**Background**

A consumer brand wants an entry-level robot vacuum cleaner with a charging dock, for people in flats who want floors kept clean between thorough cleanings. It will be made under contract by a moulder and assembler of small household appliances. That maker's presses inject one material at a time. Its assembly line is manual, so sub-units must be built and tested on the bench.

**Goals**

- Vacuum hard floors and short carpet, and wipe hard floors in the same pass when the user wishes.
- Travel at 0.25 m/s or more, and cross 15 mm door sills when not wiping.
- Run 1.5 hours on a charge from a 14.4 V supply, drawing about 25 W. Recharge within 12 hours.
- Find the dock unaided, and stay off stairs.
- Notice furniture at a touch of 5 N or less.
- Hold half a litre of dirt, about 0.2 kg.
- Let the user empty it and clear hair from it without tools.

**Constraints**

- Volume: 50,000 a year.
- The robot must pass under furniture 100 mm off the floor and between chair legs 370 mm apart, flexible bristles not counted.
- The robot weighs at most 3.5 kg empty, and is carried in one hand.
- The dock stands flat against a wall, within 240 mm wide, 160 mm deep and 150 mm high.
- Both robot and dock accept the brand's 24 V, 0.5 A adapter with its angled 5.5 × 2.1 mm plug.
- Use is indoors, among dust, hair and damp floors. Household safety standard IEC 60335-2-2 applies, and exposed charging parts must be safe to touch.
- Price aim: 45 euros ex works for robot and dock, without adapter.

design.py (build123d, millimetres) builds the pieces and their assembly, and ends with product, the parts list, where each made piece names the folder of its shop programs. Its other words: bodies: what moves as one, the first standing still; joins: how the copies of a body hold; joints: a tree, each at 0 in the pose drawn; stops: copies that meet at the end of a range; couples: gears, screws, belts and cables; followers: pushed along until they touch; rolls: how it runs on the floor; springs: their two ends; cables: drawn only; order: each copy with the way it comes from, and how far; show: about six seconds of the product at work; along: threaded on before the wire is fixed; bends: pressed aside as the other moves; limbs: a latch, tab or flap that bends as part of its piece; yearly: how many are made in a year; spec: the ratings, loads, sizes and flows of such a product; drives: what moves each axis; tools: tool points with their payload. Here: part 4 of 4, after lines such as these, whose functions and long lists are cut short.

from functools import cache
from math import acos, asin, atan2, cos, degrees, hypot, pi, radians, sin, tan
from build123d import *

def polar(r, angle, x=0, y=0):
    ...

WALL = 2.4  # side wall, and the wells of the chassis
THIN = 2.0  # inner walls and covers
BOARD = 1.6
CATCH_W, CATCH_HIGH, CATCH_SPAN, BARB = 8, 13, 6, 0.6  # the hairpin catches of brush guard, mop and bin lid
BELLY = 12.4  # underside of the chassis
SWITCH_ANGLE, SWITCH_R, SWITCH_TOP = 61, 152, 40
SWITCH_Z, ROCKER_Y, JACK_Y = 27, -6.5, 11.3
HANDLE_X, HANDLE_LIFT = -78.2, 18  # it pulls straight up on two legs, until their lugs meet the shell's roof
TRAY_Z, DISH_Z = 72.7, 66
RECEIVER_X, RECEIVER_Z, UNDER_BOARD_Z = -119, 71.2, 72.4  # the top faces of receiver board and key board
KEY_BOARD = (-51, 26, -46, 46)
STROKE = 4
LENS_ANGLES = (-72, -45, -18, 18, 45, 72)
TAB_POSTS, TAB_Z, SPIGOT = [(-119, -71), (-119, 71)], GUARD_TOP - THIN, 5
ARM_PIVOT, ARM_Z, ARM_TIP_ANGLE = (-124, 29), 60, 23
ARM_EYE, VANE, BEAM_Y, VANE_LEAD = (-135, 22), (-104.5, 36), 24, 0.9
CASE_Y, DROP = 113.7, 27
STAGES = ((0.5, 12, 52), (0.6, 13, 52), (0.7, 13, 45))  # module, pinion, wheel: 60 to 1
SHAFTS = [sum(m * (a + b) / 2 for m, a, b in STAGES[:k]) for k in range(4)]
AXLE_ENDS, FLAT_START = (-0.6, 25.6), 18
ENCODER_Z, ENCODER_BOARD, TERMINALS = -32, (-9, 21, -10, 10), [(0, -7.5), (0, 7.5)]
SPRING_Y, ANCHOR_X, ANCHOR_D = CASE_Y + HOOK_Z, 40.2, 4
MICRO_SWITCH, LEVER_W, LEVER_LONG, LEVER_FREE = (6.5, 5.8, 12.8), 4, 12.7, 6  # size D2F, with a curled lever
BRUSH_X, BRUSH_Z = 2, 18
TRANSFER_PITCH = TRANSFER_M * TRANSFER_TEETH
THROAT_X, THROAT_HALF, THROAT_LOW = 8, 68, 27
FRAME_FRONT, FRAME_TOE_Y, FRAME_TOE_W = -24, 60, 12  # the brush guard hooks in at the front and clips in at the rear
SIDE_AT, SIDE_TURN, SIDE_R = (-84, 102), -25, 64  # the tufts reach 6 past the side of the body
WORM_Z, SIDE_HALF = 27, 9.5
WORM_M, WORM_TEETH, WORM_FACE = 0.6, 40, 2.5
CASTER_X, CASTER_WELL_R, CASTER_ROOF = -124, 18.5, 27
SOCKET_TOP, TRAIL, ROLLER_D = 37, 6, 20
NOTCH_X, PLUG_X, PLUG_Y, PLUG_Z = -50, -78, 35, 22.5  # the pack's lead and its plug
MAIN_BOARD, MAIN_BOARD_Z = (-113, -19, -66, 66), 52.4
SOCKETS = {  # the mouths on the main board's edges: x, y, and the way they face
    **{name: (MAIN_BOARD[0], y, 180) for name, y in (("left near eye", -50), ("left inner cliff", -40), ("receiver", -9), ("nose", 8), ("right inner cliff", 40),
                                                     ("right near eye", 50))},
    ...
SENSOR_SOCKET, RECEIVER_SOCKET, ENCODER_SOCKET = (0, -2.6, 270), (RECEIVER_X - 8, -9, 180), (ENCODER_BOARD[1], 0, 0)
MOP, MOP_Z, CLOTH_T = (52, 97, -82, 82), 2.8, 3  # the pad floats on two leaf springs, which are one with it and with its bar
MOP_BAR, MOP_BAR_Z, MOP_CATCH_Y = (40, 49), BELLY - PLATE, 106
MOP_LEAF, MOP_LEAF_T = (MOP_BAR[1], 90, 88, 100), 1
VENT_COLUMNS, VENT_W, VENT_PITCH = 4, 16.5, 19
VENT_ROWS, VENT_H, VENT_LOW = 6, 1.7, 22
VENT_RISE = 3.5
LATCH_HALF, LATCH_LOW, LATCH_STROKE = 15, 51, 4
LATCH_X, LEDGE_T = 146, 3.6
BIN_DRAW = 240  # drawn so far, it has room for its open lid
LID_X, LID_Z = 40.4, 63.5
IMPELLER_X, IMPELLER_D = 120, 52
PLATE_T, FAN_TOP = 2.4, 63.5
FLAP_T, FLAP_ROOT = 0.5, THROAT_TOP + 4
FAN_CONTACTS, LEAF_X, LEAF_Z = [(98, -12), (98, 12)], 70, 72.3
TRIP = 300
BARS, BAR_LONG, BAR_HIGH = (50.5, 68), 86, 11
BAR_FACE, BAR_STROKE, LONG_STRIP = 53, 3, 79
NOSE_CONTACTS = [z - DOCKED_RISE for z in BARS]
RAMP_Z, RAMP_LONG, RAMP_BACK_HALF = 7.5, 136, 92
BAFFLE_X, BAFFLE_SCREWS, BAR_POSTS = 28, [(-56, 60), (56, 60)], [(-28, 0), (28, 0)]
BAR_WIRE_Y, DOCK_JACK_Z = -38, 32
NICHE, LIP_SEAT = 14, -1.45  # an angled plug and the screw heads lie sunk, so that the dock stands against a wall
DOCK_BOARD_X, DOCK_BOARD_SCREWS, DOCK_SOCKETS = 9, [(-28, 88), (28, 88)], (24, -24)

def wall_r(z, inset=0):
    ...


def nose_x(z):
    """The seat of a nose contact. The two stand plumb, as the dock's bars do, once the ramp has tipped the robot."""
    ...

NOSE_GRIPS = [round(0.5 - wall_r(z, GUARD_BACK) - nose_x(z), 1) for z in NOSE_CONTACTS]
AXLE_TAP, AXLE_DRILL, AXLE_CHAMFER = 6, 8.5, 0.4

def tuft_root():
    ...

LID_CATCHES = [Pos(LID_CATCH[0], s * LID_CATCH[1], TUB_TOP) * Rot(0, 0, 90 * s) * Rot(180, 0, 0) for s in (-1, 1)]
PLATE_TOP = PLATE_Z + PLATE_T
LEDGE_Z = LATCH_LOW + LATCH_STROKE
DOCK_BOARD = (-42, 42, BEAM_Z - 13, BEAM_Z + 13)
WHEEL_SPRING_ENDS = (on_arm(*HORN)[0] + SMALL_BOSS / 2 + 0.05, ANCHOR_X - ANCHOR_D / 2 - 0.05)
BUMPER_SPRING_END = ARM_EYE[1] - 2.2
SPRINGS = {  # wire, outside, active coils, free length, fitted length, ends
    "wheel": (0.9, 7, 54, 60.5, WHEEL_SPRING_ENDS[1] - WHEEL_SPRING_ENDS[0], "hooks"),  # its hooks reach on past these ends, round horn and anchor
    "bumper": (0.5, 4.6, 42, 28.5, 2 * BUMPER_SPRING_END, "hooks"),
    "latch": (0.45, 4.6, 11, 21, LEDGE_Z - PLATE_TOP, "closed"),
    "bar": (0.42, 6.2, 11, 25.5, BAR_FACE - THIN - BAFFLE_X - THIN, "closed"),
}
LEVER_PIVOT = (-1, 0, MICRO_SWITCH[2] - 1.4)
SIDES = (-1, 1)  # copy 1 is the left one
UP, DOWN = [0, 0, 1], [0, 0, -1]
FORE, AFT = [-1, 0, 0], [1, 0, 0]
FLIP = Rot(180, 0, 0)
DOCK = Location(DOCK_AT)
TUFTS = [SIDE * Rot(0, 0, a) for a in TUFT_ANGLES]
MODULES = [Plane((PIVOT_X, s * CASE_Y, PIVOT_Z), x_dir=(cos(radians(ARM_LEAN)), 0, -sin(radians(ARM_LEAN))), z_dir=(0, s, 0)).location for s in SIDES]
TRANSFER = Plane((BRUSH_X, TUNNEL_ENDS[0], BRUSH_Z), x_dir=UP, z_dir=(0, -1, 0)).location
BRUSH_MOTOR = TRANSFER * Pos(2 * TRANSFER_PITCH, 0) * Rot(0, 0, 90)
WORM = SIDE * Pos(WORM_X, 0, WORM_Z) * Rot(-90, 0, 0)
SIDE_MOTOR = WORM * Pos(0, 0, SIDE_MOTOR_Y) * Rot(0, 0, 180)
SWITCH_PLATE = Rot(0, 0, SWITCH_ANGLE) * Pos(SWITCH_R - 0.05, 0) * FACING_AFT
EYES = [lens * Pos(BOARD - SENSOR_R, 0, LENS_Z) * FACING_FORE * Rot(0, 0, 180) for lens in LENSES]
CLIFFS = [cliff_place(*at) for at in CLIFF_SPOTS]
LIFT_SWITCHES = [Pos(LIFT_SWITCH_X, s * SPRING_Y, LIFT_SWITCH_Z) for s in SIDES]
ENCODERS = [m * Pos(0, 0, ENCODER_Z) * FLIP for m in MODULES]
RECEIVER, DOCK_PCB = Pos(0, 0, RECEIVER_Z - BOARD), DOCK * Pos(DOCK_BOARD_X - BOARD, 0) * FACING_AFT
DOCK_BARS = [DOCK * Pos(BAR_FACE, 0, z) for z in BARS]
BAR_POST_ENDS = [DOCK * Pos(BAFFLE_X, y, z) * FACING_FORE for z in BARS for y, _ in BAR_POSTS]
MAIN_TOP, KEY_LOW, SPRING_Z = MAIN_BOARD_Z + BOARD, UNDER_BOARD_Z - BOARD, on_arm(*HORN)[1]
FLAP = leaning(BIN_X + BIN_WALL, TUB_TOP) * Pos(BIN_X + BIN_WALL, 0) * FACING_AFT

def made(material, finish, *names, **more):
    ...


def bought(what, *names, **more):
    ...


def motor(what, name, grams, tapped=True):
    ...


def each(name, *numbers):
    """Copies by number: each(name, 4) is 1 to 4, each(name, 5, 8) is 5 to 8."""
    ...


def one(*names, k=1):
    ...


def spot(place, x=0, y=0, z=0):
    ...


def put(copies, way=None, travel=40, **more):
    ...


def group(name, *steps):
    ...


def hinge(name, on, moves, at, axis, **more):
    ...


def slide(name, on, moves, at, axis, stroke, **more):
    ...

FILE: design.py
def lead(d, colour, *points, body="frame"):
    """A cable through points (x, y, z), or (other body, x, y, z)."""
    rows = [(p[0], Vector(*p[1:])) if isinstance(p[0], str) else (body, Vector(*p)) for p in points]
    ways = [(b[1] - a[1]).normalized() for a, b in zip(rows, rows[1:])]
    ways = [ways[0], *[(a + b).normalized() for a, b in zip(ways, ways[1:])], ways[-1]]
    return {"d": d, "finish": colour + " plastic", "through": [[on, [round(v, 2) for v in p], [round(v, 3) for v in way]] for (on, p), way in zip(rows, ways)]}


def mouth(board, x, y, facing, back=False):
    """A side-entry socket on a board's face or back: x points out of its mouth, z away from the board, and pin 1 lies toward -y."""
    return board * (Pos(x, y, -2.6) * Rot(0, 0, facing) * FLIP if back else Pos(x, y, BOARD + 2.6) * Rot(0, 0, facing))


def from_socket(place, count, *body, pitch=2):
    """The first points of a lead's wires, from pin 1 on."""
    return [[(*body, *spot(place, out, pitch * (k - (count - 1) / 2))) for out in (-2.5, 4)] for k in range(count)]


def plugged(socket, d, starts, *way, apart=(0, 0, 0), pitch=2, colours=("red", "black", "yellow", "blue", "white")):
    """Wires side by side, each from its own first points, along one way, into a socket of the main board, from pin 1 on."""
    ends = from_socket(mouth(Pos(0, 0, MAIN_BOARD_Z), *SOCKETS[socket]), len(starts), pitch=pitch)
    beside = lambda k: [[v + (k - (len(starts) - 1) / 2) * step for v, step in zip(p, apart)] for p in way]
    return [lead(d, colour, *start, *beside(k), *end[::-1]) for k, (start, end, colour) in enumerate(zip(starts, ends, colours))]


def sensor_lead(socket, board, *way, apart, body="frame"):
    return plugged(socket, 0.9, from_socket(mouth(board, *SENSOR_SOCKET, back=True), 3, body), *way, apart=apart, colours=THREE_WIRES)


def limb(name, of, corner, far_corner, at, axis, angle, **more):
    box = [[pick(a, b) for a, b in zip(corner, far_corner)] for pick in (min, max)]
    return {"name": name, "of": of, "box": box, "at": list(at), "axis": list(axis), "range": [0, angle], **more}


WHITE, BLACK = "white plastic", "#1c1c1e plastic"
GREY, SMOKE = "#38383b plastic", "#17171a plastic"
THREE_WIRES = ("red", "yellow", "black")
LEFT, RIGHT = [0, -1, 0], [0, 1, 0]
HANDS = list(zip((1, 2), SIDES, ("left", "right")))

pieces = {
    **made("ABS", WHITE, "Top shell", "Handle tray", "Dock base", "Dock tower", "Dock back"),
    **made("PC-ABS", WHITE, "Handle"),
    **made("ABS", BLACK, "Chassis", "Bay roof", "Battery door", "Switch plate", "Left wheel cover", "Right wheel cover", "Guard", "Side brush hub", "Brush guard",
           "Fan shroud", "Fan plate", "Dock baffle", "Dock bar"),
    **made("ABS", GREY, "Bin", "Fan housing", "Fan grille", "Fan lid", "Wheel hub", "Mop plate", "Brush core"),
    **made("PC", "#303033 plastic", "Key panel"),
    **made("PC", SMOKE, "Receiver hood", "Dock window"),
    **made("PC", "#4a4a4e plastic", "Sensor window"),
    **made("PC", "#d8d8da plastic", "Light ring"),
    **made("PC", "clear", "Bin lid", "Receiver lens"),
    **made("acetal (POM)", WHITE, "Left bumper arm", "Right bumper arm", "Motor pinion", "Second gear", "Brush motor gear", "Brush gear", "Worm wheel",
           "Brush bearing"),
    **made("acetal (POM)", GREY, "Caster fork", "Bin latch"),
    **made("PA6", "#e8e2cf plastic", "First gear", "Axle gear", "Brush idler", "Caster roller", "Brush drive end", "Brush idle end"),
    **made("PA6-GF30", BLACK, "Impeller", "Transfer case", "Transfer cover", "Side gear case", "Side gear cover", "Gear case", "Gear case lid"),
    **made("rubber NR", "#2b2b2d rubber", "Guard skin", "Tyre", "Brush blade", "Scraper", "Inlet flap"),
    **made("foam", "dark grey foam", "Inlet gasket", "Filter gasket", "Sensor blind"),
    **made("felt", "light grey felt", "Felt seal", "Mop cloth"),
    **made("brass C260", "nickel", "Lower nose contact", "Upper nose contact", "Fan contact", "Dock strip", set=True),
    **made("phosphor bronze", "nickel", "Leaf contact", flexible=True),
    **made("brass C360", "brass", "Worm"),

    **made("free-cutting steel 11SMnPb30", "steel", "Axle",
           threads=[{"male": False, "d": 3, "pitch": 0.5, "from": [0, 0, AXLE_ENDS[1]], "to": [0, 0, AXLE_ENDS[1] - AXLE_TAP]}]),
    **made("cold-heading steel C10C", "zinc steel", "Caster stem"),
    **made("spring steel", "steel", "Wheel spring", "Bumper spring", "Latch spring", "Bar spring"),
    **made("FR4", "green", "Main board", "Key board", "Receiver board", "Sensor board", "Encoder board", "Dock board"),
    **motor("DC motor size 370, 12 V 5000 rpm 2 W, knurled shaft", "Wheel motor", 50),
    **motor("DC gear motor 28 mm, 14.4 V 1000 rpm 7 W", "Brush motor", 115),
    **motor("DC motor size 130, 12 V 8000 rpm 1 W, knurled shaft 14 long", "Side motor", 18, tapped=False),
    **motor("DC motor 32 x 20 mm, 14.4 V 12000 rpm 10 W, knurled shaft", "Fan motor", 55),
    **bought("NiMH battery pack, 12 x 4/3 A, 14.4 V 3500 mAh, with thermal fuse and thermistor", "Battery", grams=640, finish="green plastic", material="PVC"),
    **bought("micro switch 12.8 x 5.8 x 6.5 with curled lever, 30 V 0.1 A", "Lift switch", "Lift switch plunger", finish=BLACK, material="PBT-GF30"),
    **bought("slotted photo-interrupter ITR9608", "Bump sensor", grams=0.8, finish=BLACK, material="PC"),
    **bought("capacitive touch spring 9 x 8", "Touch spring", grams=0.3, finish="nickel", material="spring steel"),
    **bought("ferrite ring magnet 12 x 2 x 2.5, 6 poles", "Encoder magnet", grams=1.3, finish="dark grey", material="ferrite"),
    **bought("sintered bronze bush 6 x 9 x 4", "Bush", grams=1, finish="bronze", material="sintered bronze"),
    **bought("sintered bronze bush 12 x 15 x 2.5", "Hub bush", grams=1.1, finish="bronze", material="sintered bronze"),
    **bought("sintered bronze bush 4 x 7 x 2", "Stub bush", grams=0.35, finish="bronze", material="sintered bronze"),
    **bought("pleated HEPA filter 84 x 46 x 10 with mesh pre-filter", "Filter", grams=14, finish=WHITE, material="PP"),
    **bought("nylon bristle strip 152 x 12", "Bristle strip", grams=3, finish=BLACK, material="PA6", flexible=True),
    **bought("nylon bristle tuft 3 x 60", "Bristle tuft", grams=0.4, finish=BLACK, material="PA6", flexible=True),
    **bought("snap-in rocker switch KCD1-101, 21 x 15, 250 V 6 A", "Main switch", grams=4, finish=BLACK, material="PA6"),
    **bought("JACK 5.5x2.1", "DC socket"), **bought("ISO4035 M8x1", "Socket nut"),
    **bought("TAPPING 2.9x9.5", "Shell screw", "Cover screw", "Foot screw", "Main board screw", "Roof screw", "Post screw", "Dock screw", "Dock base screw"),
    **bought("TAPPING 2.9x13", "Side case screw", "Fan screw"),
    **bought("TAPPING 2.2x6.5", "Tray screw", "Top board screw", "Sensor screw", "Case screw", "Transfer screw", "Door screw", "Bar screw",
             "Dock board screw"),
    **bought("TAPPING 2.2x4.5", "Leaf screw"),
    # These three go in with thread lock
    **bought("ISO7045 M3x5", "Wheel motor screw"), **bought("ISO7045 M3x6", "Hub screw"), **bought("ISO10642 M3x6", "Motor screw"),
    **bought("FOOT 10x3", "Dock foot"),
    **bought("ISO7089 M3", "Post washer"), **bought("ISO7089 M2.5", "Bar washer"),
    **bought("ISO2338 2x14", "Gear pin"), **bought("ISO2338 3x10", "Idler pin"),
    **bought("steel pin 2 x 8, knurled at one end", "Lid pin", grams=0.2, finish="steel", material="steel C45"),
    **bought("steel pin 3 x 18", "Caster pin", grams=1, finish="steel", material="steel C45"),
}

bodies = {
    "frame": ["Chassis-1"],
    "handle": ["Handle-1"],
    "guard": [*one("Guard", "Guard skin", "Lower nose contact", "Upper nose contact"), *each("Sensor window", 6), *each("Sensor board", 6),
              *each("Sensor screw", 6), *each("Sensor blind", 6)],
    "caster": one("Caster fork", "Caster stem", "Caster pin"),
    "caster roller": ["Caster roller-1"],
    "main brush": [*one("Brush gear", "Brush core", "Brush drive end", "Brush idle end"), *each("Bristle strip", 2), *each("Brush blade", 2)],
    "brush idler": ["Brush idler-1"],
    "brush rotor": one("Brush motor shaft", "Brush motor gear"),
    "side brush": [*one("Worm wheel", "Side brush hub"), *each("Bristle tuft", 3)],
    "side rotor": one("Side motor shaft", "Worm"),
    "bin": [*one("Bin", "Inlet gasket", "Inlet flap", "Filter", "Filter gasket", "Fan housing", "Fan grille", "Fan shroud", "Fan plate", "Fan lid", "Fan motor",
                 "Latch spring"), *each("Lid pin", 2), *each("Fan screw", 4), *each("Fan contact", 2), *each("Motor screw", 3, 4)],
    "impeller": one("Impeller", "Fan motor shaft"),
    "bin lid": ["Bin lid-1"],
    "latch": ["Bin latch-1"],
    "dock": [*one("Dock base", "Dock tower", "Dock window", "Dock back", "Dock baffle", "Dock board"), "DC socket-2", "Socket nut-2", *each("Bar spring", 4),
             *each("Dock board screw", 2), *each("Dock screw", 6), *each("Dock base screw", 2), *each("Dock foot", 4)],
}

joins = [
    ["Key panel-1", "Top shell-1", "glue"], ["Light ring-1", "Key panel-1", "glue"], ["Guard skin-1", "Guard-1", "glue"],
    ["Receiver hood-1", "Top shell-1", "glue"], ["Receiver lens-1", "Top shell-1", "glue"],
    *[[c, "Key board-1", "solder"] for c in each("Touch spring", 3)], *[[c, "Main board-1", "solder"] for c in each("Bump sensor", 2)],
    *[[c, "Bin-1", "press"] for c in each("Lid pin", 2)],
    *[[c, "Guard-1", "glue"] for c in each("Sensor window", 6)], *[[a, b, "glue"] for a, b in zip(each("Sensor blind", 6), each("Sensor board", 6))],
    *[[c, "Guard-1", "stake"] for c in one("Lower nose contact", "Upper nose contact")],  # the tags of these and the other contacts are folded over
    *[[c, "Fan lid-1", "stake"] for c in each("Fan contact", 2)],
    ["Hub bush-1", "Transfer case-1", "press"], ["Idler pin-1", "Transfer case-1", "press"], ["Stub bush-1", "Transfer cover-1", "press"],
    ["Caster stem-1", "Caster fork-1", "press"], ["Caster pin-1", "Caster fork-1", "press"],
    ["Brush motor gear-1", "Brush motor shaft-1", "press"], ["Felt seal-1", "Transfer case-1", "glue"], ["Scraper-1", "Brush guard-1", "glue"],
    ["Brush drive end-1", "Brush core-1", "press"], ["Brush idle end-1",
                                                     "Brush core-1", "press"],  # pushed in by hand, and shut in between gear and bearing
    *[[c, "Brush core-1", "glue"] for c in each("Bristle strip", 2) + each("Brush blade", 2)],
    ["Worm-1", "Side motor shaft-1", "press"], *[[c, "Side brush hub-1", "glue"] for c in each("Bristle tuft", 3)],
    ["Side brush hub-1", "Worm wheel-1", "snap"],
    ["Main switch-1", "Switch plate-1", "snap"], ["Brush guard-1", "Chassis-1", "snap"], ["Fan grille-1", "Bin-1", "snap"], ["Inlet flap-1", "Bin-1", "glue"],
    ["Mop plate-1", "Chassis-1", "snap"], ["Mop cloth-1", "Mop plate-1", "glue"],  # the cloth sits on hook tape and peels off for washing
    ["Inlet gasket-1", "Bin-1", "glue"], ["Filter gasket-1", "Fan housing-1", "glue"], ["Impeller-1", "Fan motor shaft-1", "press"],
    ["Fan grille-1", "Fan housing-1", "weld"],
    ["Dock window-1", "Dock tower-1", "glue"], *[[c, "Dock base-1", "glue"] for c in each("Dock foot", 4)],
]

joints = [
    slide("handle", "frame", "handle", (HANDLE_X, 0, TRAY_Z), UP, HANDLE_LIFT, holds_by="hand"),
    slide("guard", "frame", "guard", (TAB_POSTS[0][0], 0, TAB_Z + 1), AFT, STROKE),  # a blow on a flank yaws it and works one arm only
    hinge("caster swivel", "frame", "caster", (CASTER_X, 0, CASTER_ROOF + 5), UP),
    hinge("caster roller", "caster", "caster roller", (CASTER_X + TRAIL, 0, ROLLER_D / 2), LEFT),
    hinge("main brush", "frame", "main brush", (BRUSH_X, 0, BRUSH_Z), LEFT),
    hinge("brush idler", "frame", "brush idler", spot(TRANSFER, TRANSFER_PITCH, 0, 5), LEFT),
    hinge("brush rotor", "frame", "brush rotor", spot(BRUSH_MOTOR), LEFT),
    hinge("side brush", "frame", "side brush", (*SIDE_AT, WORM_Z), UP),
    hinge("side rotor", "frame", "side rotor", spot(SIDE_MOTOR), [*polar(1, 90 + SIDE_TURN), 0]),
    slide("bin", "frame", "bin", (70, 0, 40), AFT, BIN_DRAW, comes_out=True, after={"latch": LATCH_STROKE}),
    slide("latch", "bin", "latch", (LATCH_X + 1, 0, LEDGE_Z), DOWN, LATCH_STROKE),
    hinge("bin lid", "bin", "bin lid", (LID_X, 0, LID_Z), LEFT, range=[0, 180], holds_by=["Bin lid-1", "Bin-1"],
          after={"latch": LATCH_STROKE, "bin": BIN_DRAW, "left lid catch": 6, "right lid catch": 6}),
    hinge("impeller", "bin", "impeller", (IMPELLER_X, 0, PLATE_TOP), UP),
    slide("dock", "frame", "dock", spot(DOCK, RAMP_LONG / 2, 0, 3), FORE, TRIP, loose=True),
]

limbs = [
    limb("mop pad", "Mop plate-1", (MOP_LEAF[0] + 0.5, -MOP_LEAF[3] - 1, 0), (MOP[1] + 1, MOP_LEAF[3] + 1, BELLY), (MOP_LEAF[0], 0, MOP_BAR_Z + MOP_LEAF_T / 2), LEFT, 6,
         **{"with": ["Mop cloth-1"]}),
    limb("inlet flap", "Inlet flap-1", (-THROAT_HALF - 2, THROAT_LOW - 4, -1), (THROAT_HALF + 2, FLAP_ROOT, 2), spot(FLAP, 0, FLAP_ROOT, FLAP_T / 2), LEFT, 60),
    *[limb(f"{hand} lid catch", "Bin lid-1", spot(place, -3.75, -CATCH_W, -4), spot(place, 1, CATCH_W, CATCH_HIGH - 2), spot(place, -2.6, 0, CATCH_HIGH - 2), [s, 0, 0], 6)
      for place, (_, s, hand) in zip(LID_CATCHES, HANDS)],
]

couples = [
    {"follows": "brush idler", "drive": "main brush", "ratio": -1, "between": ["Brush idler-1", "Brush gear-1"]},
    {"follows": "brush rotor", "drive": "brush idler", "ratio": -1, "between": ["Brush motor gear-1", "Brush idler-1"]},
    {"follows": "side rotor", "drive": "side brush", "ratio": -WORM_TEETH, "between": ["Worm-1", "Worm wheel-1"]},
]

drives = [
    {"joint": "main brush", "by": one("Brush motor", "Brush motor shaft"), "rated": 0.05, "peak": 0.2, "speed": 6000},
    {"joint": "side brush", "by": one("Side motor", "Side motor shaft"), "rated": 0.02, "peak": 0.08, "speed": 1200},
    {"joint": "impeller", "by": one("Fan motor", "Fan motor shaft"), "rated": 0.006, "peak": 0.025, "speed": 72000},
]

stops = [
    {"joint": "handle", "at": 0, "between": ["Handle-1", "Handle tray-1"]}, {"joint": "handle", "at": HANDLE_LIFT, "between": ["Handle-1", "Top shell-1"]},
    {"joint": "bin lid", "at": 180, "between": ["Bin lid-1", "Bin-1"]},
    {"joint": "guard", "at": 0, "between": ["Guard-1", "Chassis-1"]}, {"joint": "guard", "at": STROKE, "between": ["Guard-1", "Chassis-1"]},
    {"joint": "latch", "at": 0, "between": ["Bin latch-1", "Fan lid-1"]}, {"joint": "latch", "at": LATCH_STROKE, "between": ["Bin latch-1", "Fan grille-1"]},
]

springs = [
    {"copy": "Bumper spring-1", **{end: [f"{hand} bumper arm", [ARM_EYE[0], s * BUMPER_SPRING_END, ARM_Z + WALL / 2]]
                                   for end, (_, s, hand) in zip(("from", "to"), HANDS)}},
    {"copy": "Latch spring-1", "from": ["bin", [LATCH_X + 1, 0, PLATE_TOP]], "to": ["latch", [LATCH_X + 1, 0, LEDGE_Z]]},
]

followers, modules = [], []
for k, s, hand in HANDS:
    module, out, back, arm = MODULES[k - 1], [0, s, 0], [0, -s, 0], f"{hand} arm"
    wheel, second, first, rotor, plunger, bumper = (f"{hand} {name}" for name in ("wheel", "second gear", "first gear", "rotor", "lift switch", "bumper arm"))
    (case, lid, can, shaft, board, magnet, pinion, gear1, gear2, gear3, axle, hub, tyre, hub_screw) = one(
        "Gear case", "Gear case lid", "Wheel motor", "Wheel motor shaft", "Encoder board", "Encoder magnet", "Motor pinion", "First gear", "Second gear",
        "Axle gear", "Axle", "Wheel hub", "Tyre", "Hub screw", k=k)
    pins, bushes, motor_screws = (each(name, 2 * k - 1, 2 * k) for name in ("Gear pin", "Bush", "Wheel motor screw"))
    case_screws, lever, cover = each("Case screw", 4 * k - 3, 4 * k), f"{hand.title()} bumper arm-1", f"{hand.title()} wheel cover-1"
    bodies |= {arm: [case, lid, can, board, *pins, *bushes, *motor_screws, *case_screws], wheel: [gear3, axle, hub, tyre, hub_screw],
               second: [gear2], first: [gear1], rotor: [shaft, pinion, magnet], plunger: [f"Lift switch plunger-{k}"], bumper: [lever]}
    joins += [[pins[0], case, "press"], [pins[1], case, "press"], [bushes[0], case, "press"], [bushes[1], lid, "press"],  # lid and gears also shut these in
              [board, can, "solder"], [pinion, shaft, "press"], [magnet, shaft, "glue"], [gear3, axle, "press"],
              [tyre, hub, "press"]]  # the tyre is stretched over the hub's bead
    joints += [hinge(f"{hand} suspension", "frame", arm, spot(module), RIGHT, range=[0, DROP], lifted=True),
               *[hinge(name, arm, name, spot(module, x, 0, 7), LEFT) for name, x in zip((rotor, first, second, wheel), SHAFTS)],
               hinge(plunger, "frame", plunger, spot(LIFT_SWITCHES[k - 1], *LEVER_PIVOT), RIGHT, range=[0, 20]),
               hinge(bumper, "frame", bumper, (ARM_PIVOT[0], s * ARM_PIVOT[1], ARM_Z + 1), [0, 0, -s], range=[0, 12])]
    couples += [{"follows": follows, "drive": drive, "ratio": -large / small, "between": pair}
                for follows, drive, (_, small, large), pair in zip((rotor, first, second), (first, second, wheel), STAGES,
                    ([pinion, gear1], [gear1, gear2], [gear2, gear3]))]
    drives.append({"joint": wheel, "by": [can, shaft], "rated": 0.12, "peak": 0.5, "speed": 500})
    stops += [{"joint": f"{hand} suspension", "at": 0, "between": [case, cover]}, {"joint": f"{hand} suspension", "at": DROP, "between": [case, "Chassis-1"]}]
    springs.append({"copy": f"Wheel spring-{k}", **{end: [body, [x, s * SPRING_Y, SPRING_Z]]
                                                    for end, body, x in zip(("from", "to"), (arm, "frame"), WHEEL_SPRING_ENDS)}})
    followers += [{"joint": bumper, "between": [lever, "Guard-1"], "toward": -1}, {"joint": plunger, "between": [f"Lift switch plunger-{k}", lid], "toward": -1}]
    modules += [
        group(f"{hand} axle", put(axle), put(gear3, back)), group(f"{hand} lid", put(lid), put(bushes[1], back)), group(f"{hand} tyre", put(hub), put(tyre, out)),
        group(f"{hand} module", put(case), put(bushes[0], out), put(pins, out), put([can, shaft], back), put(motor_screws, out), put(pinion, out),
              put(board, back), put(magnet, back), put(gear1, out), put(f"@{hand} axle", out), put(gear2, out), put(f"@{hand} lid", out),
              put(case_screws, back), put(f"@{hand} tyre", out), put(hub_screw, out)),
    ]

for k, (bar, level) in enumerate(zip(DOCK_BARS, ("lower bar", "upper bar")), 1):
    bodies[level] = [*one("Dock bar", "Dock strip", k=k), *each("Bar washer", 2 * k - 1, 2 * k), *each("Bar screw", 2 * k - 1, 2 * k)]
    joins += [[f"Dock strip-{k}", f"Dock bar-{k}", how] for how in ("stake", "glue")]
    joints.append(slide(level, "dock", level, spot(bar, -15), FORE, BAR_STROKE))
    stops += [{"joint": level, "at": 0, "between": [f"Bar washer-{2 * k}", "Dock baffle-1"]},
              {"joint": level, "at": BAR_STROKE, "between": [f"Dock bar-{k}", "Dock baffle-1"]}]
    springs += [{"copy": f"Bar spring-{n + 1}", "from": ["dock", spot(BAR_POST_ENDS[n], z=-THIN)],
                 "to": [level, spot(BAR_POST_ENDS[n], z=-THIN - SPRINGS["bar"][4])]} for n in (2 * k - 2, 2 * k - 1)]

outward = [[*polar(1, 180 - a), 0] for a in LENS_ANGLES]
plate_out = [*polar(1, SWITCH_ANGLE), 0]
order = [
    put("Chassis-1"),
    put(each("Sensor board", 7, 10), UP, 70), put(each("Sensor screw", 7, 10), UP, 70),
    *[put(one("Lift switch", "Lift switch plunger", k=k), UP, 60) for k in (1, 2)],
    group("caster", put("Caster fork-1"), put("Caster roller-1", DOWN), put("Caster pin-1", RIGHT)), put("@caster", DOWN), put("Caster stem-1", UP, 60),
    group("switches", put("Switch plate-1"), put(["Main switch-1", "DC socket-1"], plate_out), put("Socket nut-1", [-v for v in plate_out])),
    put("@switches", UP, 70),
    put("Bay roof-1", UP, 50), put(each("Roof screw", 4), UP), put(each("Leaf contact", 2), UP), put(each("Leaf screw", 2), UP),
    group("transfer cover", put("Transfer cover-1"), put("Stub bush-1", LEFT)),
    group("brush drive", put("Transfer case-1"), put(one("Hub bush", "Idler pin"), LEFT), put(one("Brush motor", "Brush motor shaft"), RIGHT),
          put(each("Motor screw", 2), LEFT), put("Brush gear-1", LEFT), put("Brush idler-1", LEFT), put("Brush motor gear-1", LEFT), put("@transfer cover", LEFT),
          put(each("Transfer screw", 4), LEFT)),
    put("@brush drive", UP, 80), put(each("Foot screw", 2), UP, 70), put("Felt seal-1", path=[[0, 6, 0], [0, 0, -45]]),
    group("worm drive", put(one("Side motor", "Side motor shaft")), put("Worm-1", WORM.z_axis.direction)),
    put("Side gear case-1", UP, 60), put("@worm drive", UP, 60), put("Worm wheel-1", UP, 70), put("Side gear cover-1", UP, 60),
    put(each("Side case screw", 3), UP, 60),
    *modules, put("@left module", UP, 80), put("@right module", UP, 80),
    put(each("Wheel spring", 2), UP),  # hooked on the horn, then stretched over the anchor, in open view
    put(one("Left wheel cover", "Right wheel cover"), UP, 50), put(each("Cover screw", 6), UP, 50),
    group("main board", put("Main board-1"), put(each("Bump sensor", 2), UP)), put("@main board", UP), put(each("Main board screw", 4), UP),
    put(one("Left bumper arm", "Right bumper arm"), UP), put("Bumper spring-1", UP),
    *[group(f"eye {k}", put(f"Sensor board-{k}"), put(f"Sensor blind-{k}", way)) for k, way in enumerate(outward, 1)],
    group("guard", put("Guard-1"), put("Guard skin-1", FORE, 170), put(one("Lower nose contact", "Upper nose contact"), FORE),
          *[step for k, way in enumerate(outward, 1) for step in (put(f"Sensor window-{k}", way), put(f"@eye {k}", [-v for v in way]),
              put(f"Sensor screw-{k}", [-v for v in way]))]),
    put("@guard", path=[[0, 0, 2.6], [-180, 0, 0]]), put(each("Post washer", 4), UP), put(each("Post screw", 4), UP),
    group("fan", put("Fan plate-1"), put(one("Fan motor", "Fan motor shaft"), UP), put(each("Motor screw", 3, 4), DOWN), put("Impeller-1", DOWN)),
    group("fan lid", put("Fan lid-1"), put(each("Fan contact", 2), UP)),
    group("fan unit", put("Fan housing-1"), put("Fan shroud-1", UP, 60), put("@fan", UP, 60), put("Latch spring-1", UP), put("Bin latch-1", UP),
          put("Fan grille-1", AFT), put("@fan lid", UP), put(each("Fan screw", 4), UP, 50), put("Filter gasket-1", FORE)),
    group("bin", put("Bin-1"), put("Inlet gasket-1", FORE), put("Inlet flap-1", path=[[5, 0, 0], [0, 0, 50]]), put("Filter-1", UP, 60), put("@fan unit", AFT, 90),
          put("Bin lid-1", UP), put("Lid pin-1", LEFT), put("Lid pin-2", RIGHT)),
    put("@bin", AFT, 140),
    group("keys", put("Key board-1"), put(each("Touch spring", 3), UP)),
    group("top", put("Top shell-1"), put("Key panel-1", UP), put("Receiver lens-1", UP), put(one("Light ring", "Receiver hood"), UP), put("Handle-1", DOWN, 80),
          put("Handle tray-1", DOWN, 80), put(each("Tray screw", 2), DOWN, 80),
          put("@keys", DOWN, 80), put("Receiver board-1", DOWN, 80), put(each("Top board screw", 6), DOWN, 80)),
    put("@top", UP, 90), put(each("Shell screw", 6), DOWN, 80),
    put("Battery-1", DOWN), put("Battery door-1", DOWN), put(each("Door screw", 2), DOWN),
    group("roller", put("Brush core-1"), put(each("Bristle strip", 2) + each("Brush blade", 2), RIGHT, 160), put("Brush drive end-1", LEFT),
          put("Brush idle end-1", RIGHT), put("Brush bearing-1", RIGHT)),
    put("@roller", path=[[0, 6.6, 0], [0, 0, -50]]),
    group("brush guard", put("Brush guard-1"), put("Scraper-1", DOWN)),
    put("@brush guard", turn={"at": [FRAME_FRONT, 0, BELLY], "axis": RIGHT, "angle": 20}, path=[[0.6, 0, 0], [0, 0, -40]]),
    group("side brush", put("Side brush hub-1"), *[put(f"Bristle tuft-{k}", (place * tuft_root()).z_axis.direction) for k, place in enumerate(TUFTS, 1)]),
    put("@side brush", DOWN),
    group("mop", put("Mop plate-1"), put("Mop cloth-1", DOWN)), put("@mop", DOWN),
    *[group(f"bar {k}", put(f"Dock bar-{k}"), put(f"Dock strip-{k}", AFT)) for k in (1, 2)],
    group("dock works", put("Dock baffle-1"), put(each("Bar spring", 4), AFT), put("@bar 1", AFT), put("@bar 2", AFT), put(each("Bar washer", 4), FORE),
          put(each("Bar screw", 4), FORE), put("Dock board-1", FORE), put(each("Dock board screw", 2), FORE)),
    group("dock back", put("Dock back-1"), put("DC socket-2", FORE), put("Socket nut-2", AFT)),
    group("tower", put("Dock tower-1"), put("Dock window-1", [0.6, 0, 0.8]), put("@dock works", FORE, 70), put(each("Dock screw", 2), FORE, 60),
          put("@dock back", FORE), put(each("Dock screw", 3, 6), FORE, 50)),
    group("dock", put("Dock base-1"), put(each("Dock foot", 4), DOWN), put("@tower", UP), put(each("Dock base screw", 2), FORE)), put("@dock", FORE, 60),
]

# Electrics
#   14.4 V  the pack, through a 3 A fuse and the main switch: 1.7 A running; the motors start one by one, under 3 A
#   24 V    the adapter, 0.5 A, at the side socket or the dock. The dock's bars carry 2.4 mA at most until it senses the robot, and are cut off at 0.6 A
#           The charger is a step-down stage that holds 0.45 A by its own shunt and comparator, up to 20 V, behind a switch that the controller opens when the pack is full
#   5 V     step-down converter, 0.3 A, fed by pack or adapter, and off under 12 V: controller, sensors, keys, receiver. The dock has a regulator of its own
#   Wheel motors, 1.1 A stalled, and their Hall encoders: a DRV8871 bridge each, limited to 0.85 A, which also brakes; five-core lead to "left wheel" and "right wheel"
#   Brush motor (0.5 A), side motor (0.1 A), fan motor (0.7 A): a 5 A low-side switch each, with a diode and a shunt that tells a stall; leads to "brush", "side",
#           and by the leaf contacts to "fan"
#   Cliff and obstacle sensors: a lead each (pulsed lamp, signal, ground) to the "cliff" and "eye" sockets; the converter of the controller reads them lit and dark
#   Lift switches: inputs at "left lift" and "right lift". A lifted wheel or a cliff stops all motors; the main switch cuts their supply. Bump sensors stand on the main board
#   Keys and status ring: flat cable, its contacts on opposite sides, to "keys". Infrared receiver: four cores to "receiver". The pack's thermistor: third wire to "battery"
rocker, jack_place = (SWITCH_PLATE * Pos(y, SWITCH_Z) for y in (ROCKER_Y, JACK_Y))
keys_x, keys_y, _ = SOCKETS["keys"]
cables = [
    *plugged("battery", 1.6, [[(PLUG_X - 1, PLUG_Y, PLUG_Z + z)] for z in (-2.5, 0, 2.5)], (-62, PLUG_Y + 0.5, PLUG_Z + 1), (NOTCH_X - 1, 40.5, 26.5),
             (NOTCH_X + 2, 52, 33), (-32, 55, 42), (-14, 51, 45), (-8, 48.5, 52), apart=(-0.8, 1, 1.6), pitch=2.5, colours=THREE_WIRES),
    *plugged("switch", 1.4, [[spot(rocker, x, 0, -17.1), spot(rocker, x, 4, -22)] for x in (-3.4, 3.4)]
             + [[spot(jack_place, x, 0, -13), spot(jack_place, x, 4, -18)] for x in (-1.5, 1.5)],
             (59, 107, 48), (44, 105.5, 52), (22, 107.2, 53), (9, 98, 54), (3, 60, 56), (-4, 31, 57), apart=(0, 0, 1.7), pitch=2.5,
             colours=("red", "red", "yellow", "black")),
    *plugged("brush", 1.4, [[spot(BRUSH_MOTOR, x, y, -54.6), spot(BRUSH_MOTOR, x - 1, y * 0.8, -60)] for x, y in TERMINALS], (-6, -16.5, 57),
             apart=(0, 1.6, 1.6), pitch=2.5),
    *plugged("side", 1.2, [[spot(SIDE_MOTOR, x, 10, -23), spot(SIDE_MOTOR, x, 15, -18)] for x in (-4, 4)], (-87, 73, 45), (-91, 76, 51), apart=(-2, 0, 0), pitch=2.5),
    *plugged("fan", 1.2, [[(LEAF_X - 4, y, LEAF_Z + 0.8), (50, y * 0.8, 73.2), (36, y * 0.6, 72.8), (29, y * 0.5, 68), (18, y * 0.3, 61)]
                          for _, y in FAN_CONTACTS], pitch=2.5),
    # The fan's wires hang in loops, so that its lid can lie beside it while they are soldered
    *[lead(1.2, colour, (x + 10, y, FAN_TOP - 0.8), *[(a, s * b, z) for a, b, z in ((108, 20, 60), (108, 27, 51), (116, 30, 45), (123, 28, 51), (121, 20, 61.5))],
           (IMPELLER_X, tag, PLATE_TOP + 21.5), body="bin") for s, (x, y), (_, tag), colour in zip(SIDES, FAN_CONTACTS, TERMINALS, ("red", "black"))],
    *plugged("nose", 1.2, [[("guard", nose_x(z) - STROKE + grip + 0.6, 9.8, z), ("guard", -146, 12, z - dip), (-134, 4 + dip, (z + 54) / 2)]
                           for z, grip, dip in zip(NOSE_CONTACTS[::-1], NOSE_GRIPS[::-1], (3, -1))], pitch=2.5),
    # The two leads to the shell hang in loops, so that it lifts far enough to unplug them
    *plugged("receiver", 0.9, from_socket(mouth(RECEIVER, *RECEIVER_SOCKET), 4), (-133, -9, 70), (-129, -9, 65), (-129, -9, 56), (-133, -10, 46), (-132, -11, 35),
             (-124, -11, 35), (-123, -10, 49), apart=(0, -2, 0), colours=(*THREE_WIRES, "black")),
    *[lead(0.3, "white", *[(keys_x + x, y, z) for y, z in ((KEY_BOARD[2], UNDER_BOARD_Z + 1), (-50, 72.8), (-68, 69), (-91, 68), (-95, 65), (-91, 62), (-62, 61),
                                                           (-48, 56.4), (keys_y, MAIN_TOP + 1))]) for x in (-2.5, -1.5, -0.5, 0.5, 1.5, 2.5)],
]
for k, s, hand in HANDS:
    (far, middle, near), (outer, inner) = EYES[::-s][:3], CLIFFS[::-s][:2]
    on_side = lambda *points: [(x, s * y, z) for x, y, z in points]
    tags = [[spot(LIFT_SWITCHES[k - 1], -MICRO_SWITCH[0] - out, 0, MICRO_SWITCH[2] / 2 + z + rise) for out, rise in ((3.3, 0), (6 - z / 8, 3))] for z in (-5.08, 5.08)]
    cables += [
        *plugged(f"{hand} wheel", 1, from_socket(mouth(ENCODERS[k - 1], *ENCODER_SOCKET), 5, f"{hand} arm"), *on_side((-13, 78, 50), (-24, 78.5, 58)),
                 apart=(-0.6, 1.1, 0)),
        *plugged(f"{hand} lift", 1, tags, *on_side((-75, 119, 47), (-71, 102, 58), (-52, 86, 60)), apart=(0, 0, 1.2)),
        *sensor_lead(f"{hand} outer cliff", outer, *on_side((-46, 144.5, 30), (-53, 140, 33), (-65, 132.5, 36), (-66.5, 129.5, 44), (-66.5, 123, 47), (-66, 110, 48),
                                                            (-59, 93, 55)), apart=(0.7, 0, 0.7)),
        *sensor_lead(f"{hand} inner cliff", inner, *on_side((-122.5, 46.5, 31), (-124, 42, 44), (-123, 40, 53)), apart=(0, -1.2, 0)),
        *sensor_lead(f"{hand} far eye", far, *on_side((-53, 135.5, 55.5), (-63.5, 133, 54), (-66, 123, 51.5), (-66, 110, 52), (-65, 90, 56)), apart=(0, 0, 1), body="guard"),
        *sensor_lead(f"{hand} middle eye", middle, *on_side((-102, 97, 57), (-98.5, 84, 58)), apart=(-1, 0, 0), body="guard"),
        *sensor_lead(f"{hand} near eye", near, *on_side((-137, 45.5, 56.5), (-128, 49, 57.5)), apart=(0, -1.2, 0), body="guard"),
    ]
for side, colour, z, level in zip((1, -1), ("black", "red"), BARS, ("lower bar", "upper bar")):
    x, low = DOCK_BOARD_X + 2.6, DOCK_BOARD[2] + 2.5
    inlet_y, bars_y = (y + side for y in DOCK_SOCKETS)
    cables += [
        lead(1.2, colour, *[spot(DOCK, *p) for p in ((NICHE + 13, 1.5 * side, DOCK_JACK_Z), (NICHE + 18, 6 + side, 32 - side), (NICHE + 13, 14 + side, 36),
                                                     (NICHE + 6, inlet_y - 4, 47), (x, inlet_y, 62), (x, inlet_y, low))], body="dock"),
        lead(1.2, colour, *[spot(DOCK, *p) for p in ((x, bars_y, low), (x, bars_y, low - 6), (x + 1, bars_y - 7, z + 2 * side), (x + 9, BAR_WIRE_Y, z),
                                                     (BAFFLE_X + 1, BAR_WIRE_Y, z), (40, BAR_WIRE_Y, z))],
             (level, *spot(DOCK, BAR_FACE - THIN - 0.6, BAR_WIRE_Y, z)), body="dock"),
    ]

brushing = lambda t: {"main brush": 1080 * t, "side brush": 540 * t, "impeller": 2160 * t}

product = {
    "name": "Robot vacuum cleaner with dock",
    "yearly": 50000,
    "pieces": pieces, "bodies": bodies, "joins": joins, "joints": joints, "stops": stops, "couples": couples, "followers": followers, "springs": springs,
    "limbs": limbs, "drives": drives,
    "bends": [[leaf, plate] for leaf, plate in zip(each("Leaf contact", 2), each("Fan contact", 2))],
    "rolls": {"along": FORE, "wheels": [["left wheel", "Tyre-1"], ["right wheel", "Tyre-2"], ["caster roller", "Caster roller-1"]]},
    "cables": cables,
    "order": order,
    "show": [
        {"move": {"roll": -TRIP / 4, "dock": TRIP / 4, "caster swivel": 180, **brushing(0.5)}, "seconds": 0.5, "steady": True},
        {"move": {"roll": -TRIP, "dock": TRIP, **brushing(2)}, "seconds": 1.5, "steady": True},
        {"move": {"roll": -0.75 * TRIP, "dock": 0.75 * TRIP, "caster swivel": 360, **brushing(2.5)}, "seconds": 0.5, "steady": True},
        {"move": {"roll": 0, "dock": 0, **brushing(4)}, "seconds": 1.5, "steady": True},
        {"move": {"guard": STROKE}, "seconds": 0.3},
        {"move": {"guard": 0, "latch": LATCH_STROKE}, "seconds": 0.4},
        {"move": {"bin": 110, "handle": HANDLE_LIFT}, "seconds": 1.3},
    ],
    "tools": [{"on": "Bin-1", "at": [60, 0, 30], "payload_kg": 0.2}],
    "spec": {
        "grams": 3240,
        "volts": 14.4, "watts": 25, "run_hours": 1.5,
        "flows": [{"of": "air", "in": [BRUSH_X + 17, 0, 16], "out": [wall_r(VENT_LOW, 4), VENT_PITCH / 2, VENT_LOW + 2 * VENT_RISE], "bore": 5,
                   "open": {"inlet flap": 60}}],
    },
}
